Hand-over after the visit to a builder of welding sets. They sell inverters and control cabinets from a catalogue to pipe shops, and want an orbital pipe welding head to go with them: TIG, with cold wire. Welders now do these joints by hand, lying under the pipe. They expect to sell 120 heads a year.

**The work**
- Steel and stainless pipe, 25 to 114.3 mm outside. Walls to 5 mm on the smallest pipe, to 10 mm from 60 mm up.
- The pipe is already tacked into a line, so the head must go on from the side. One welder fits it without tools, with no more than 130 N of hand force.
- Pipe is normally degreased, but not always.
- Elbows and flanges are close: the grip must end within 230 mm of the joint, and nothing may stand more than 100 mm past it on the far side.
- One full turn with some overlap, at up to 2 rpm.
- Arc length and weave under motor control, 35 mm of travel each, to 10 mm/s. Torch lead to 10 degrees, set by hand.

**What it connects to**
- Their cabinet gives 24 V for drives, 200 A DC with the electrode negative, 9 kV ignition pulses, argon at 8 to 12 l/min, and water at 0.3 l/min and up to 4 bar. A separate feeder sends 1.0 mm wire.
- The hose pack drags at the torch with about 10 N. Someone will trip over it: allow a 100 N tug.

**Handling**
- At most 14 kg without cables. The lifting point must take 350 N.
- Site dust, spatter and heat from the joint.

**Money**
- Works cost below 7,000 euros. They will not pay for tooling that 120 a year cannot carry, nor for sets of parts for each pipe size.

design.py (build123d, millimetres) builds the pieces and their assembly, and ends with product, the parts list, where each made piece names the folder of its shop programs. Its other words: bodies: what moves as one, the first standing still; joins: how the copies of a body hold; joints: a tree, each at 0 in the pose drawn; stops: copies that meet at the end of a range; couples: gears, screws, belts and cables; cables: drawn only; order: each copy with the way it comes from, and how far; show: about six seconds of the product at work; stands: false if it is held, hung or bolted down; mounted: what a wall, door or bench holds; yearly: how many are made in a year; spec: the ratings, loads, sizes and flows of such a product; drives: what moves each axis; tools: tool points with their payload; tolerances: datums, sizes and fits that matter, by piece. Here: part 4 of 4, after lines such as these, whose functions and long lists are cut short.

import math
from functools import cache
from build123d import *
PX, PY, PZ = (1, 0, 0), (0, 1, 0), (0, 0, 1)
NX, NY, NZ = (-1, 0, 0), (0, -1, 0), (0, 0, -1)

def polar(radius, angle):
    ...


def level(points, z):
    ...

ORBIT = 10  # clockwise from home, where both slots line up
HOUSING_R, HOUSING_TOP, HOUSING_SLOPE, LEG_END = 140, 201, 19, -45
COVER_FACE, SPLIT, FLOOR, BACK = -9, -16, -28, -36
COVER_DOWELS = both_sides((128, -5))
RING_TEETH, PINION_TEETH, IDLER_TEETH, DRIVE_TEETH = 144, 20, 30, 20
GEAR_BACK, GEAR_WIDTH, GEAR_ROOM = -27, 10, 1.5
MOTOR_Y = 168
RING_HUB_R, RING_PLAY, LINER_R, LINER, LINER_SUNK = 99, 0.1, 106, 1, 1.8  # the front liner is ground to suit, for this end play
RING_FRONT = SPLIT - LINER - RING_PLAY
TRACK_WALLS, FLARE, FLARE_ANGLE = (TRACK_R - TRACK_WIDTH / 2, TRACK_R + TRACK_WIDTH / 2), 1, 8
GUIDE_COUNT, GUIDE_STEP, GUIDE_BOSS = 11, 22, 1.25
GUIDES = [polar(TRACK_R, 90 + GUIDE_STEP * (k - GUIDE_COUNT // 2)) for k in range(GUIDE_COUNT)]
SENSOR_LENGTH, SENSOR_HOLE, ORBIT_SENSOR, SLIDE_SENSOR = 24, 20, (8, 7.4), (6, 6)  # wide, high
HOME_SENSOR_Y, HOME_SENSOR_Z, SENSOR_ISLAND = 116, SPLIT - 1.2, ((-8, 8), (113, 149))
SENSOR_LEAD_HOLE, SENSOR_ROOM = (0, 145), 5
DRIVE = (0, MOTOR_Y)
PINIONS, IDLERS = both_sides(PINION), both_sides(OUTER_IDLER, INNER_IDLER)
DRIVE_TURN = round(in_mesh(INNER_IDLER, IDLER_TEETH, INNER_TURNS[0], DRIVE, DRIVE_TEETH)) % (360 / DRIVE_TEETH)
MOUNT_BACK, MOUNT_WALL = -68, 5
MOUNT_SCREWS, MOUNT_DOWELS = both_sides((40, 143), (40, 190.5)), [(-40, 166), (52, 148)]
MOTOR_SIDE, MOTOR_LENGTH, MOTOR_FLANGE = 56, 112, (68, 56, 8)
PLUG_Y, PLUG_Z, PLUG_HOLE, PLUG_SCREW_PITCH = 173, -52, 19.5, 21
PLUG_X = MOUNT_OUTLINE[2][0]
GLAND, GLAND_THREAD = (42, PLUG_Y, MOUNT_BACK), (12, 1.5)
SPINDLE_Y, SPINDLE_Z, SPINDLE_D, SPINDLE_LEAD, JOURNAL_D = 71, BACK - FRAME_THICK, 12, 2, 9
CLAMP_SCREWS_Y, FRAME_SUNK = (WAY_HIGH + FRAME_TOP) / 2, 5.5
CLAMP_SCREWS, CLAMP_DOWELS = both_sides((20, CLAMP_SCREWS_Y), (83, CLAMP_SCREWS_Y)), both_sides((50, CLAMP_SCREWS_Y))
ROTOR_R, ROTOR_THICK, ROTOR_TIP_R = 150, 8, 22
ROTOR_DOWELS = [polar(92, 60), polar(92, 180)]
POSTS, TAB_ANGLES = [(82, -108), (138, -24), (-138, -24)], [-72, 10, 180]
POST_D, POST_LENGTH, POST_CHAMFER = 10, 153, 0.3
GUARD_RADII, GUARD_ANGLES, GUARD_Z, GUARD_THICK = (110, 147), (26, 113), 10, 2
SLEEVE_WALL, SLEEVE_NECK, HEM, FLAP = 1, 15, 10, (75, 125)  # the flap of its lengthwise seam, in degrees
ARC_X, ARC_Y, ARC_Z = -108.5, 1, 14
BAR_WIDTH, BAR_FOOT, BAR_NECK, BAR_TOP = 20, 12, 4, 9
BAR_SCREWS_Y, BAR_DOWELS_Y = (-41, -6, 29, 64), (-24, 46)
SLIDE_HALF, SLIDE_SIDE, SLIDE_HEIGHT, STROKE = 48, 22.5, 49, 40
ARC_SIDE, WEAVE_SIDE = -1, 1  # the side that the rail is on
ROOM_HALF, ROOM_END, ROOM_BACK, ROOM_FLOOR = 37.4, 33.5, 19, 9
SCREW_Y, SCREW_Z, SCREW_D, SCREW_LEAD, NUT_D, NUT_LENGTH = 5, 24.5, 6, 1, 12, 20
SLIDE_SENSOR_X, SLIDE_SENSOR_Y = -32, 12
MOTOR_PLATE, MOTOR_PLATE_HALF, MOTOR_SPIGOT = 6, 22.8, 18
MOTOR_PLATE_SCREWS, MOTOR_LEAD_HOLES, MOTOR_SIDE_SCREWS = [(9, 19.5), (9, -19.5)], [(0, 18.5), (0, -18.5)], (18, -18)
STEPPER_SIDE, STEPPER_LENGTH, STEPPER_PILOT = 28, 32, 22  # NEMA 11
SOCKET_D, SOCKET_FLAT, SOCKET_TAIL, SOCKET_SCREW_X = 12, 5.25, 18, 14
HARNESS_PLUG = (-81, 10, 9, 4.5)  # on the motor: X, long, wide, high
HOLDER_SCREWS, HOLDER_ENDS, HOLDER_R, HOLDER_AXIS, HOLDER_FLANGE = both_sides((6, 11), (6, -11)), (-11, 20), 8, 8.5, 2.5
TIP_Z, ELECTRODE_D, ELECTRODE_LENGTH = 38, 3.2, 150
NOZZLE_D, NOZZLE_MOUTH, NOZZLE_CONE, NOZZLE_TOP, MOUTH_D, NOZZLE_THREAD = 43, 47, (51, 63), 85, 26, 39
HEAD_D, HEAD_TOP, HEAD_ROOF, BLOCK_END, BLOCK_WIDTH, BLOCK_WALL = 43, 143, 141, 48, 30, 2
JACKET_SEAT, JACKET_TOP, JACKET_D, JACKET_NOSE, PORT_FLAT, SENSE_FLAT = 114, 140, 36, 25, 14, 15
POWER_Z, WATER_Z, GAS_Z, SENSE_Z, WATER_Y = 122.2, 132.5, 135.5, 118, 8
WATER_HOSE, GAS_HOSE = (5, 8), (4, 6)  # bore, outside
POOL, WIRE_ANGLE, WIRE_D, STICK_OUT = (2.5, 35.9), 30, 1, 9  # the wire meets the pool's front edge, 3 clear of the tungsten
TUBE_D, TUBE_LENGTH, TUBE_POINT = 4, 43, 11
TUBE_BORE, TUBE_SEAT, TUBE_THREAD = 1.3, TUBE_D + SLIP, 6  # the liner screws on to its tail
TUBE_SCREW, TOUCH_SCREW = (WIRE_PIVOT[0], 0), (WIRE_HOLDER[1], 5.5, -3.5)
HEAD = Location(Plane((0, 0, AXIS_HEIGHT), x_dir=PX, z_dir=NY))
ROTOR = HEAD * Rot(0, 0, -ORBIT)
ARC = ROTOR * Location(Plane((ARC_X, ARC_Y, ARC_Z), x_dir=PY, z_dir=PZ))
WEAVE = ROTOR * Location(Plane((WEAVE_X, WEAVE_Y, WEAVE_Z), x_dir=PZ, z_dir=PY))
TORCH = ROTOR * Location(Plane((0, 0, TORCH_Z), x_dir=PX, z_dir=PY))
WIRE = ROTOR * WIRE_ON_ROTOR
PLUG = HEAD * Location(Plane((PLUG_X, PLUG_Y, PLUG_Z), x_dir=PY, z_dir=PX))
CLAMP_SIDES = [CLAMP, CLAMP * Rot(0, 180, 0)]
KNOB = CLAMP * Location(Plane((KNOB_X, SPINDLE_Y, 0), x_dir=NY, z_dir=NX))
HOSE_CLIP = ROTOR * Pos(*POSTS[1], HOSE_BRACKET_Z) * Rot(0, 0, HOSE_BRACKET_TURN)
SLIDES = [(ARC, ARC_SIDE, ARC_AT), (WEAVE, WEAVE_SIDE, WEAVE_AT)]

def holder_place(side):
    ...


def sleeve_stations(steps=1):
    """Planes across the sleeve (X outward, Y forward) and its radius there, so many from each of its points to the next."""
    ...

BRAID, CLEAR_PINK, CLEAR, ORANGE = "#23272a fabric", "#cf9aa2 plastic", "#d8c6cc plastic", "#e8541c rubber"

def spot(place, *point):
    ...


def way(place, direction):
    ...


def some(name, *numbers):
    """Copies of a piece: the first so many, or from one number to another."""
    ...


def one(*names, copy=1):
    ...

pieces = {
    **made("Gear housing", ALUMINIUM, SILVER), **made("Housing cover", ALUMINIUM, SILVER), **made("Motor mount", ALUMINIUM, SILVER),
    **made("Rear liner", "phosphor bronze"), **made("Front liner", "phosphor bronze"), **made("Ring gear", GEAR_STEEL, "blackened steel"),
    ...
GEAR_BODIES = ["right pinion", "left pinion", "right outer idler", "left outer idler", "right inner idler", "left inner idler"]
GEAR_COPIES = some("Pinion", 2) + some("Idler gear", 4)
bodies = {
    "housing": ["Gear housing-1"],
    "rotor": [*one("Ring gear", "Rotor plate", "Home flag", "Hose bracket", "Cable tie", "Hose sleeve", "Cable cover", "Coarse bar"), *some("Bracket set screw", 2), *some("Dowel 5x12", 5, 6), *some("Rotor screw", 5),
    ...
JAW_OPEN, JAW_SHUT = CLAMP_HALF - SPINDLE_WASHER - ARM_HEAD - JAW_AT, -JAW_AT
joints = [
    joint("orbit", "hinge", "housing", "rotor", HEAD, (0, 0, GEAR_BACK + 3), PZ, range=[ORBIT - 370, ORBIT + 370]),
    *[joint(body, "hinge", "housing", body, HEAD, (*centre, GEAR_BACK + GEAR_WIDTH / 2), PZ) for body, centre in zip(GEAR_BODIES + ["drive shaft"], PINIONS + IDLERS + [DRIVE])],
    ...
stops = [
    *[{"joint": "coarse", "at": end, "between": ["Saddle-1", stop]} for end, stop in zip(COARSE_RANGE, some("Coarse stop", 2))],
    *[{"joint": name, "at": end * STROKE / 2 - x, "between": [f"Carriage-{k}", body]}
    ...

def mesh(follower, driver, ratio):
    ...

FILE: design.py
# The motor turns the drive gear, which turns both inner idlers; at least one pinion is always in the open ring's teeth.
couples = [
    *[c for side in ("right", "left") for c in (mesh(f"{side} pinion", "orbit", RING_TEETH / PINION_TEETH), mesh(f"{side} outer idler", f"{side} pinion", PINION_TEETH / IDLER_TEETH),
                                                mesh(f"{side} inner idler", f"{side} outer idler", 1))],
    mesh("drive shaft", "right inner idler", IDLER_TEETH / DRIVE_TEETH),
    *[{"follows": screw, "drive": slide, "ratio": -360 / SCREW_LEAD, "between": one("Lead screw", "Lead nut", copy=k), "unit": True} for k, screw, slide in ((1, "arc screw", "arc length"), (2, "weave screw", "weave"))],
    *[{"follows": jaw, "drive": "clamp", "ratio": SPINDLE_LEAD / 360, "between": [f"Clamp nut-{k}", "Clamp spindle-1"], "unit": True} for k, jaw in ((1, "right jaw"), (2, "left jaw"))],
]

BRAZED = one("Torch core", "Gas barb", "Power stud") + some("Water barb", 2)
joins = [
    *[[pin, "Gear housing-1", "press"] for pin in some("Guide pin", GUIDE_COUNT) + some("Gear pin", 6) + some("Dowel 5x12", 4) + some("Clamp dowel", 2) + ["Drive bearing outer ring-1"]],
    *[[bearing, pin, "press"] for bearing, pin in zip(some("Guide bearing", GUIDE_COUNT), some("Guide pin", GUIDE_COUNT))],
    *[[f"Gear bearing outer ring-{k + 1}", GEAR_COPIES[k // 2], "press"] for k in range(12)],
    ["Journal bearing inner ring-1", "Drive gear-1", "press"], ["Journal bearing outer ring-1", "Housing cover-1", "press"], ["Drive bearing inner ring-1", "Drive gear-1", "press"],
    *[[pin, "Ring gear-1", "press"] for pin in some("Dowel 5x12", 5, 6)],
    *[[pin, seat, "press"] for pin, seat in zip(some("Dowel 4x12", 6), ["Rotor plate-1"] * 2 + ["Arc slide body-1"] * 2 + ["Weave slide body-1"] * 2)],
    *[[f"Screw bearing outer ring-{k}", body, "press"] for k, body in ((1, "Arc slide body-1"), (2, "Weave slide body-1"))],
    *[[f"Spindle bush-{k}", f"Clamp end plate-{k}", "press"] for k in (1, 2)], *[[f"Clamp shoe-{k + 1}", f"Clamp arm-{k // 2 + 1}", "glue"] for k in range(4)],
    ["Home flag-1", "Rotor plate-1", "press"], ["Torch dowel-1", "Torch collar-1", "press"],
    *[[piece, "Water jacket-1", "braze"] for piece in BRAZED], ["Gas barb-1", "Torch core-1", "braze"],
    *[[f"{fluid} hose-{k}", f"{fluid} {other}-{k}", "clamp"] for fluid, k in (("Water", 1), ("Water", 2), ("Gas", 1)) for other in ("barb", "hose clamp")],
    ["Head nut-1", "Neck sleeve-1", "glue"], ["Back cap-1", "Cap stem-1", "glue"],
    ["Lead bush-1", "Arc slide body-1", "press"], ["Lead bush-2", "Weave slide body-1", "press"],
    ["Lever pin-1", "Clamp knob-1", "press"], ["Knob pin-1", "Clamp knob-1", "press"], ["Electrode-1", "Collet-1", "clamp"],
    ["Cable tie-1", "Hose bracket-1", "tie"], ["Cable tie-1", "Hose sleeve-1", "tie"],
]


def put(names, place, direction, travel, **more):
    return {"put": [names] if isinstance(names, str) else names, "from": way(place, direction), "travel": travel, **more}


def group(name, first, *steps):
    return {"group": name, "steps": [{"put": first}, *steps]}


def bearing(name, k):
    return one(f"{name} bearing inner ring", f"{name} bearing outer ring", copy=k)


def slide_steps(k, name, place, side, x):
    each = lambda piece, n: some(piece, n * (k - 1) + 1, n * k)
    rail_side = (0, side, 0)
    return [
        group(f"{name} drive", one("Slide motor", "Harness plug", "Lead screw", "Lead nut", copy=k), put(f"Motor plate-{k}", place, PX, 110), put(each("Slide motor screw", 4), place, PX, 15)),
        group(f"{name} socket", [f"Plug holder-{k}"], put(one("Slide socket", "Slide plug", "Plug boot", copy=k), place * holder_place(side), PX, 20), put(f"Socket set screw-{k}", place, NZ, 5)),
        group(f"{name} hood", [f"{name} motor hood-1"], put(f"Grommet-{k}", place, PZ, 6), put(f"@{name} socket", place, PZ, 10), put(each("Holder screw", 4), place, PZ, 10)),
        group(f"{name} unit", [f"{name} slide body-1"],
              put(some("Dowel 4x12", 2 * k + 1, 2 * k + 2), place, NZ, 15),
              put(one("Rail", "Carriage", copy=k), place, rail_side, 20),
              *[put(screw, place, rail_side, 20, aside={f"Carriage-{k}": way(place, (parked - x, 0, 0))}) for screw, parked in zip(each("Rail screw", 4), (STROKE / 2, STROKE / 2, -STROKE / 2, -STROKE / 2))],
              put(f"Slide home sensor-{k}", place, PZ, 45), put(f"Sensor screw-{k + 1}", place, PZ, 50),
              put(f"Nut carrier-{k}", place, PZ, 40), put(f"@{name} drive", place, NX, 110), put(each("Motor plate screw", 2), place, NX, 15), put(f"Lead bush-{k}", place, NX, 20),
              put(f"Nut set screw-{k}", place, PZ, 25), put(bearing("Screw", k), place, PX, 12), put(f"Thrust nut-{k}", place, PX, 10), put(f"Thrust spacer-{k}", place, PX, 10),
              put(f"End cap-{k}", place, PX, 10), put(each("End cap screw", 4), place, PX, 10),
              put(f"{name} slide cover-1", place, PZ, 10), put(each("Slide cover screw", 4), place, PZ, 12),
              put(f"@{name} hood", place, NX, 60), put(each("Hood screw", 4)[:2], place, PY, 10), put(each("Hood screw", 4)[2:], place, NY, 10)),
    ]


order = [
    {"put": ["Gear housing-1"]},
    put(some("Guide pin", GUIDE_COUNT) + some("Gear pin", 6) + some("Dowel 5x12", 2), HEAD, PZ, 25), put(some("Dowel 5x12", 3, 4) + some("Clamp dowel", 2), HEAD, NZ, 10),
    put("Rear liner-1", HEAD, PZ, 20), put(some("Liner screw", 6), HEAD, PZ, 20), put(some("Guide bearing", GUIDE_COUNT), HEAD, PZ, 15),
    put("Orbit home sensor-1", HEAD, PZ, 15), put("Sensor screw-1", HEAD, PZ, 20),
    put("Ring gear-1", HEAD, PZ, 20), put(some("Dowel 5x12", 5, 6), HEAD, PZ, 10),
    *[step for k, (body, gear) in enumerate(zip(GEAR_BODIES, GEAR_COPIES))
      for step in (group(body, [gear], put(bearing("Gear", 2 * k + 1), HEAD, NZ, 8), put(bearing("Gear", 2 * k + 2), HEAD, PZ, 8)), put(f"@{body}", HEAD, PZ, 20))],
    put(some("Gear shim", 6), HEAD, PZ, 8),
    group("drive gear", ["Drive gear-1"], put(bearing("Drive", 1), HEAD, NZ, 25), put(bearing("Journal", 1), HEAD, PZ, 8), put("Drive key-1", HEAD, PX, 5)),
    put("@drive gear", HEAD, PZ, 45),
    group("cover", ["Housing cover-1"], put("Front liner-1", HEAD, NZ, 5), put(some("Liner screw", 7, 12), HEAD, PZ, 10)), put("@cover", HEAD, PZ, 20), put(some("Cover screw", 8), HEAD, PZ, 20),
    put("Coupling hub-1", HEAD, NZ, 15), put("Coupling set screw-1", HEAD * Rot(0, 0, DRIVE_TURN), NY, 10),
    group("orbit drive", one("Orbit gearmotor", "Orbit gearmotor shaft"), put("Coupling hub-2", HEAD, PZ, 20), put("Coupling set screw-2", HEAD * Rot(0, 0, DRIVE_TURN), NX, 10), put("Coupling disc-1", HEAD, PZ, 10),
          put("Motor mount-1", HEAD, PZ, 40), put(some("Gearbox screw", 4), HEAD, PZ, 40), put("Motor cable gland-1", HEAD, NZ, 12),
          put("Control socket-1", HEAD, PX, 15), put(some("Socket screw", 4), HEAD, PX, 10), put(one("Control plug", "Cable boot"), HEAD, PX, 15)),
    put("@orbit drive", HEAD, NZ, 25), put(some("Mount screw", 4), HEAD, NZ, 40),
    put("Handle-1", HEAD, PY, 10), put(some("Handle screw", 2), HEAD, PY, 40),
    *[step for k, side in enumerate(CLAMP_SIDES, 1) for step in (
        group(f"clamp arm {k}", [f"Clamp arm-{k}"], put(f"Clamp shoe-{2 * k - 1}", side, NY, 5), put(f"Clamp shoe-{2 * k}", side, PY, 5),
              put(f"Clamp jaw-{k}", side, NX, 25), put(some("Jaw screw", 2 * k - 1, 2 * k), side, PX, 25)),
        group(f"end plate {k}", [f"Clamp end plate-{k}"], put(f"Spindle bush-{k}", side, NX, 8)))],
    group("clamp arms", ["Clamp spindle-1"], *[step for k, side in enumerate(CLAMP_SIDES, 1)
                                               for step in (put(f"@clamp arm {k}", side, PX, 190), put(f"Clamp nut-{k}", side, PX, 85), put(f"Clamp nut screw-{k}", side, NZ, 12))]),
    group("clamp knob", ["Clamp knob-1"], put("Clamp lever-1", HEAD, NX, 15), put("Lever pin-1", KNOB, PY, 25)),
    group("clamp", ["Clamp frame-1"], put("@clamp arms", HEAD, PZ, 40), put("Clamp frame-2", HEAD, PZ, 25), put("@end plate 1", HEAD, PX, 10), put("Spindle washer-1", HEAD, NX, 20), put("@end plate 2", HEAD, NX, 20),
          put(some("End plate screw", 3), HEAD, PX, 15), put(some("End plate screw", 4, 6), HEAD, NX, 15), put("Spindle washer-2", HEAD, NX, 12), put("@clamp knob", HEAD, NX, 12), put("Knob pin-1", KNOB, NY, 25)),
    put("@clamp", HEAD, NZ, 45), put(some("Clamp frame screw", 4), HEAD, NZ, 45),
    group("rotor plate", ["Rotor plate-1"], put("Home flag-1", ROTOR, NZ, 8), put(some("Dowel 4x12", 2), ROTOR, PZ, 10), put(some("Hose post", 3), ROTOR, PZ, 10), put(some("Post screw", 3), ROTOR, NZ, 20),
          put("Coarse bar-1", ROTOR, PZ, 10), put(some("Bar screw", 4), ROTOR, PZ, 20), put("Coarse stop-1", ROTOR, PZ, 10), put("Stop screw-1", ROTOR, PZ, 15),
          put("Hose bracket-1", ROTOR, PZ, 105), put(some("Bracket set screw", 2), HOSE_CLIP, PX, 10), put(some("Post tab", 3), ROTOR, PZ, 10), put(some("Tab screw", 3), ROTOR, PZ, 12)),
    put("@rotor plate", ROTOR, PZ, 20), put(some("Rotor screw", 5), ROTOR, PZ, 20),
    *slide_steps(1, "Arc", *SLIDES[0]), *slide_steps(2, "Weave", *SLIDES[1]),
    group("arc slide", ["@Arc unit"], put("Grease hole screw-1", ARC, PZ, 8), put("Saddle-1", ARC, NZ, 10), put(some("Saddle screw", 2), ARC, NZ, 15), put("Lock gib-1", ARC, NZ, 10), put("Lock screw-1", ARC, PZ, 25)),
    put("@arc slide", ROTOR, PY, 140), put("Coarse stop-2", ROTOR, PZ, 10), put("Stop screw-2", ROTOR, PZ, 15),
    group("weave slide", ["@Weave unit"], put("Cross bracket-1", ROTOR, NY, 10), put(some("Shelf screw", 2), ROTOR, NY, 20), put("Torch slider-1", ROTOR, PX, 10),
          put(some("Slider screw", 4) + some("Weave carrier screw", 2), ROTOR, PX, 15)),
    put("@weave slide", ROTOR, PX, 15), put(some("Cross bracket screw", 4) + some("Arc carrier screw", 2), ROTOR, PX, 15),
    put("Torch bracket-1", ROTOR, PZ, 70), put(some("Torch bracket screw", 2), ROTOR, PZ, 35), put("Pivot block-1", ROTOR, PY, 10), put(some("Pivot block screw", 2), ROTOR, PY, 20),
    group("torch body", ["Water jacket-1"], put("Torch core-1", TORCH, PZ, 70), put(BRAZED[1:], TORCH, PX, 10)),  # through the furnace, then tested at 6 bar
    group("torch collar", ["Torch collar-1"], put("Torch dowel-1", TORCH, PZ, 20), put("Jack screw-1", TORCH, PZ, 15), put("Head floor-1", TORCH, PZ, 8), put("Guide ring-1", TORCH, NZ, 8)),
    group("head nut", ["Neck sleeve-1"], put("Head nut-1", TORCH, PZ, 15)),
    group("back cap", ["Cap stem-1"], put("Back cap-1", TORCH, PZ, 40), put("Cap seal-1", TORCH, NZ, 15)),
    group("wire guide", ["Tube holder-1"], put("Wire tube-1", WIRE, PX, 40), put("Tube set screw-1", WIRE, NZ, 8), put("Wire arm-1", ROTOR, NZ, 35), put("Aiming screw-1", ROTOR, PZ, 25),
          put("Ring terminal-2", WIRE, PX, 5), put("Terminal screw-2", WIRE, PX, 8)),
    group("torch", ["@torch body"], put(some("Water hose", 2) + ["Gas hose-1"], TORCH, PX, 20), put(some("Water hose clamp", 2) + ["Gas hose clamp-1"], TORCH, PX, 30),
          put(one("Power nipple", "Union nut"), TORCH, PX, 35), put("Ring terminal-1", TORCH, NX, 5), put("Terminal screw-1", TORCH, NX, 8),
          put("@torch collar", TORCH, NZ, 45), put("Core nut-1", TORCH, NZ, 15), put("Nozzle insulator-1", TORCH, NZ, 15),
          put("Torch head-1", TORCH, PZ, 40), put("@head nut", TORCH, PZ, 15), put("Head screw-1", TORCH, PY, 8), put("Head screw-2", TORCH, NY, 8),
          put("Gas lens-1", TORCH, NZ, 15), put("Collet-1", TORCH, PZ, 100), put("Collet pusher-1", TORCH, PZ, 50), put("Electrode-1", TORCH, PZ, 125), put("@back cap", TORCH, PZ, 50),
          put("Gas nozzle-1", TORCH, NZ, 50), put("@wire guide", ROTOR, PX, 20), put(some("Wire arm screw", 2), ROTOR, PX, 15)),
    put("@torch", ROTOR, PZ, 70), put("Tilt washer-1", ROTOR, PZ, 10), put("Tilt screw-1", ROTOR, PZ, 40), put("Tilt washer-2", ROTOR, NZ, 8), put("Tilt nut-1", ROTOR, NZ, 8),
    {"put": ["Cable tie-1"], "in_place": "tied"}, {"put": ["Hose sleeve-1"], "in_place": "threaded"},
    put(some("Cover spacer", 6), ROTOR, PZ, 5), put("Cable cover-1", ROTOR, PZ, 10), put(some("Cable cover screw", 6), ROTOR, PZ, 22),
]


def lead(d, finish, *runs):
    """A cable through runs of (body, place, points); a point may be followed by its direction."""
    marks = [(body, place, p) for body, place, points in runs for p in points]
    spots = [Vector(spot(place, *p[:3])) for _, place, p in marks]
    ahead = lambda k: sum(((b - a).normalized() for a, b in zip(spots[max(k - 1, 0):k + 1], spots[max(k, 1):k + 2])), Vector()).normalized()
    return {"d": d, "finish": finish, "through": [[body, list(spots[k]), way(place, p[3]) if len(p) == 4 else [round(v, 4) for v in ahead(k)]] for k, (body, place, p) in enumerate(marks)]}


def in_sleeve(across, forward, first=0):
    """Points inside the hose sleeve, so far off its middle at its neck. The lines fill two thirds of it there, and can be drawn through."""
    spread = lambda r: (r - SLEEVE_WALL) / (SLEEVE_NECK - SLEEVE_WALL)
    return ("rotor", ROTOR, [(*plane.from_local_coords((across * spread(r), forward * spread(r))), tuple(plane.z_dir)) for plane, r in sleeve_stations()][first:])


def under_cover(radius):
    return [(*polar(radius, angle), GUARD_Z / 2, (*polar(1, angle - 90), 0)) for angle in (113, 85, 55, 26)]


def slide_leads(body, place, side):
    socket, hole = holder_place(side), SCREW_Z + MOTOR_LEAD_HOLES[0][1]
    x, long, _, high = HARNESS_PLUG
    y, top = -side * SCREW_Y, SCREW_Z + STEPPER_SIDE / 2 + high
    return [lead(2.5, "black plastic", (body, place, [(x - 3, y, top, PZ)]),
                 (body, place * socket, [(0, 0, 1, PZ), (HOLDER_ENDS[1] - SOCKET_TAIL, 0, HOLDER_AXIS - 1, (0.6, 0, 0.8))])),
            lead(1.5, "black plastic", (body, place, [(SLIDE_SENSOR_X + 1, -side * SLIDE_SENSOR_Y, ROOM_FLOOR + SLIDE_SENSOR[1], PZ), (-32, -side * 8, hole - 8), (-ROOM_HALF, y, hole, NX),
                                                      (-SLIDE_HALF - MOTOR_PLATE, y, hole, NX), (x + long / 2, y, top - high / 2, NX)]))]


# Rails, all from the cabinet, which holds their fuses; its stop button cuts the inverter and the three motor drivers, and its flow switch guards the coolant:
#   24 V 3 A, orbit driver -> control cable -> control connector -> orbit motor (40 W); its encoder (5 V), which keeps count of the hoses' wrap, and the home sensor (24 V) return the same way
#   24 V 1 A, two stepper drivers -> the braided leads in the hose pack -> slide connectors -> harness plugs -> slide motors, with their encoders (5 V) and home sensors (24 V)
#   welding current, 200 A, negative -> black braided power cable, 35 mm2 -> union nut -> power stud -> jacket and core -> gas lens -> collet -> electrode; the return clamp goes on the pipe
#     head, head floor, collar, guide ring, nozzle insulator, neck sleeve and cap stem shut in all that is live but the electrode
#   arc voltage, to 80 V -> the sense lead from the jacket, against the work's sense lead, which runs with the return cable to its clamp -> arc length control
#   wire touch, 24 V 10 mA against the work -> the lead from the tube holder -> it stops the feeder when the wire sticks
#   coolant 0.3 l/min in and out through the orange hoses, argon through the clear hose, wire from the outside feeder through the red liner
# The torch's lines bow toward the rotor: that is their slack for the whole of the coarse and arc length travel.
PLUG_TAIL = (HOLDER_ENDS[1] + 26, 0, HOLDER_AXIS, PX)
cables = [
    lead(12, "black rubber", ("housing", PLUG, [(0, 0, 38, PZ), (-1.2, 0, 55), (-8.2, 0, 74.8, (-0.33, 0, 0.94))]), ("housing", HEAD, [(176, 132, PLUG_Z), (181, 85, PLUG_Z), (181, 3, PLUG_Z), (176, -100, PLUG_Z)])),
    lead(5, "black rubber", ("housing", HEAD, [(MOTOR_SIDE / 2, MOTOR_Y, -215, (0.7, 0, 0.7)), (GLAND[0], PLUG_Y, -170, PZ), (*GLAND[:2], MOUNT_BACK, PZ), (PLUG_X - 10, PLUG_Y, PLUG_Z, PX)])),
    lead(2, "black plastic", ("housing", HEAD, [(0, HOME_SENSOR_Y + SENSOR_LENGTH, HOME_SENSOR_Z + 2.5, PY), (*SENSOR_LEAD_HOLE, HOME_SENSOR_Z - 3, NZ), (*SENSOR_LEAD_HOLE, BACK, NZ), (11, 151, -45), (24, 165, -46), (PLUG_X - 10, PLUG_Y - 4, PLUG_Z + 3, PX)])),
    *slide_leads("arc slide", ARC, ARC_SIDE), *slide_leads("weave slide", WEAVE, WEAVE_SIDE),
    lead(8, BRAID, ("arc slide", ARC * holder_place(ARC_SIDE), [PLUG_TAIL, (HOLDER_ENDS[1] + 48, 0, HOLDER_AXIS, PX)]),
         ("rotor", ROTOR, [(-108, 10, 78), (-122, 38, 78), (-139, 64, 70), (-139, 90, 52), (-120, 111, 32), (-88, 115, 9), *under_cover(130.2), (133, 35, 13), (151, 19, 36)]), in_sleeve(2.6, -9.5, 3)),
    lead(8, BRAID, ("weave slide", WEAVE * holder_place(WEAVE_SIDE), [PLUG_TAIL, (HOLDER_ENDS[1] + 48, 0, HOLDER_AXIS, PX)]),
         ("rotor", ROTOR, [(-150, 90, 38), (-171, 68, 32), (-160, 52, 18), (-139, 68, 9), (-120, 90, 6), (-88, 102, 5), *under_cover(122), (124, 31, 13), (141, 14, 37)]), in_sleeve(-5.5, -7.9, 3)),
    lead(4, CLEAR_PINK, ("torch", TORCH, [(-SENSE_FLAT - 1.6, 9, SENSE_Z, PY), (-SENSE_FLAT - 2, 16, SENSE_Z)]), ("rotor", ROTOR, [(-44, 115, 86), (-67, 116, 62), (-72, 121, 26)]),
         ("rotor", ROTOR, [*under_cover(136.8), (141, 41, 16), (158, 24, 39)]), in_sleeve(9, -7, 3)),
    lead(WATER_HOSE[1], ORANGE, ("torch", TORCH, [(BLOCK_END, -WATER_Y, WATER_Z, PX)]), ("rotor", ROTOR, [(77, 131, 123), (96, 117, 88)]), in_sleeve(7.9, 5.9)),
    lead(WATER_HOSE[1], ORANGE, ("torch", TORCH, [(BLOCK_END, WATER_Y, WATER_Z, PX)]), ("rotor", ROTOR, [(68, 130, 108), (83, 109, 68)]), in_sleeve(2.9, -1.2)),
    lead(11.5, BRAID, ("torch", TORCH, [(BLOCK_END - 4, 0, POWER_Z, PX)]), ("rotor", ROTOR, [(73, 118, 119), (88, 105, 86)]), in_sleeve(-2.5, 7.4)),
    lead(GAS_HOSE[1], CLEAR, ("torch", TORCH, [(BLOCK_END, 0, GAS_Z, PX)]), ("rotor", ROTOR, [(75, 138, 114), (97, 120, 76)]), in_sleeve(10.8, -1)),
    lead(3.5, CLEAR_PINK, ("torch", WIRE, [(TOUCH_SCREW[0] + 1.6, TOUCH_SCREW[1], TOUCH_SCREW[2] - 9, NZ)]), ("rotor", ROTOR, [(52, 68, 90), (76, 56, 68), (102, 38, 48), (126, 24, 44), (144, 14, 58)]), in_sleeve(-5, -1.5, 3)),
    lead(6, "#d6334f plastic", ("torch", WIRE, [(STICK_OUT + TUBE_LENGTH - TUBE_THREAD, 0, 0, PX), (STICK_OUT + TUBE_LENGTH, 0, 0, PX)]), ("rotor", ROTOR, [(66, 66, 121), (86, 58, 101), (102, 44, 73), (116, 29, 55)]), in_sleeve(-10.5, 0, 2)),
    lead(WIRE_D, "stainless steel", ("torch", WIRE, [(STICK_OUT + TUBE_LENGTH, 0, 0, NX), (0, 0, 0, NX)])),
]


def close_holes(seat, *holes, faces=(), rounds=()):
    """The face that the piece seats on, the pin holes that are bored from it in one set-up, and the faces and rounds that are held close to them."""
    features = [{"at": spot(Pos(), *p), "position": 0.035} for p in holes] + [{"at": spot(Pos(), *p), "place": 0.02} for p in faces]
    features += [{"at": spot(Pos(), *p), "size": [-0.015, 0.015], "position": 0.035} for p in rounds]
    return {"general": "ISO 2768-mK", "datums": [spot(Pos(), *p) for p in (seat, *holes[:2])], "features": features}


tolerances = {
    "Gear housing": close_holes((0, HOUSING_TOP - 5, SPLIT), *level(COVER_DOWELS, SPLIT - 3), *level(CLAMP_DOWELS + MOUNT_DOWELS + PINIONS + IDLERS + GUIDES, BACK + 3), faces=[(0, LINER_R - 2, FLOOR)]),
    "Housing cover": close_holes((0, HOUSING_TOP - 5, SPLIT), *level(COVER_DOWELS + [DRIVE], SPLIT + 3), faces=[(0, LINER_R - 2, SPLIT + LINER_SUNK)]),
    "Front liner": close_holes((0, LINER_R - 2, 0), faces=[(0, LINER_R - 2, LINER + LINER_SUNK)]),
    "Motor mount": close_holes((-30, 140, BACK), *level(MOUNT_DOWELS, BACK - 3)),
    "Clamp frame": close_holes((0, CLAMP_SCREWS_Y, 0), *level(CLAMP_DOWELS, -3)),
    "Ring gear": close_holes((*polar(92, 110), -ROTOR_THICK), *level(ROTOR_DOWELS, -ROTOR_THICK - 3),
                             faces=[(0, LINER_R - 2, z) for z in (GEAR_BACK, RING_FRONT)], rounds=[(0, r, GEAR_BACK + 2) for r in TRACK_WALLS]),
    "Rotor plate": close_holes((0, 120, -ROTOR_THICK), *level(ROTOR_DOWELS + [(ARC_X, y) for y in BAR_DOWELS_Y], -ROTOR_THICK / 2)),
    "Coarse bar": close_holes((0, 40, 0), *[(0, y, BAR_NECK) for y in BAR_DOWELS_Y]),
}

product = {
    "name": "Orbital pipe welding head",
    "yearly": 120,
    "pieces": pieces, "bodies": bodies, "joins": joins, "joints": joints, "stops": stops, "couples": couples, "order": order, "cables": cables, "tolerances": tolerances,
    # Orbit: 0.127 N m x 200 x 7.2 gives 2.1 rpm, and 65 N m at the gearbox's limit. Slides: 0.05 N m at 600 rpm on a lead of 1 mm, which locks itself.
    "drives": [{"joint": "orbit", "by": one("Orbit gearmotor", "Orbit gearmotor shaft"), "rated": 30, "peak": 60, "speed": 12},
               {"joint": "arc length", "by": one("Slide motor", "Lead screw"), "rated": 80, "peak": 110, "speed": 10},
               {"joint": "weave", "by": one("Slide motor", "Lead screw", copy=2), "rated": 80, "peak": 110, "speed": 10}],
    "tools": [{"on": "Electrode-1", "at": spot(TORCH, 0, 0, TIP_Z), "payload_kg": 1}],  # it lifts nothing: this is the drag of the hose pack, which acts at the torch's head
    "stands": False, "mounted": some("Clamp jaw", 2),  # it hangs on the pipe by the jaws' grip alone
    "show": [{"move": {"arc length": -8, "weave": -16, "orbit": ORBIT}, "seconds": 1},
             *[{"move": {"orbit": ORBIT - 45 * k, "weave": -16 + (8 if k % 2 else -8), "arc length": -8 + k % 3}, "seconds": 0.55, "steady": True} for k in range(1, 9)],
             {"move": {"orbit": -360, "weave": -36, "arc length": 10}, "seconds": 0.8}],
    "spec": {"grams": 10800, "volts": 24, "watts": 90,
             "work": [{"drive": "clamp", "by": "hand", "out": "right jaw", "travel": JAW_OPEN - JAW_SHUT, "newtons": 4000}],
             "loads": [{"joint": "clamp", "newton_metres": 13}, {"on": "Handle-1", "newtons": 350, "way": way(HEAD, PY)},
                       {"on": "Hose post-1", "newtons": 100, "way": way(ROTOR, PX), "at": spot(ROTOR, *POSTS[0], POST_LENGTH)}],
             "flows": [{"of": "argon", "bar": 0.5, "in": spot(TORCH, BLOCK_END - 2, 0, GAS_Z), "out": spot(TORCH, 6, 0, NOZZLE_MOUTH + 2), "bore": 1},
                       {"of": "water", "bar": 4, "in": spot(TORCH, BLOCK_END - 2, WATER_Y, WATER_Z), "out": spot(TORCH, BLOCK_END - 2, -WATER_Y, WATER_Z), "bore": 3}]},
}
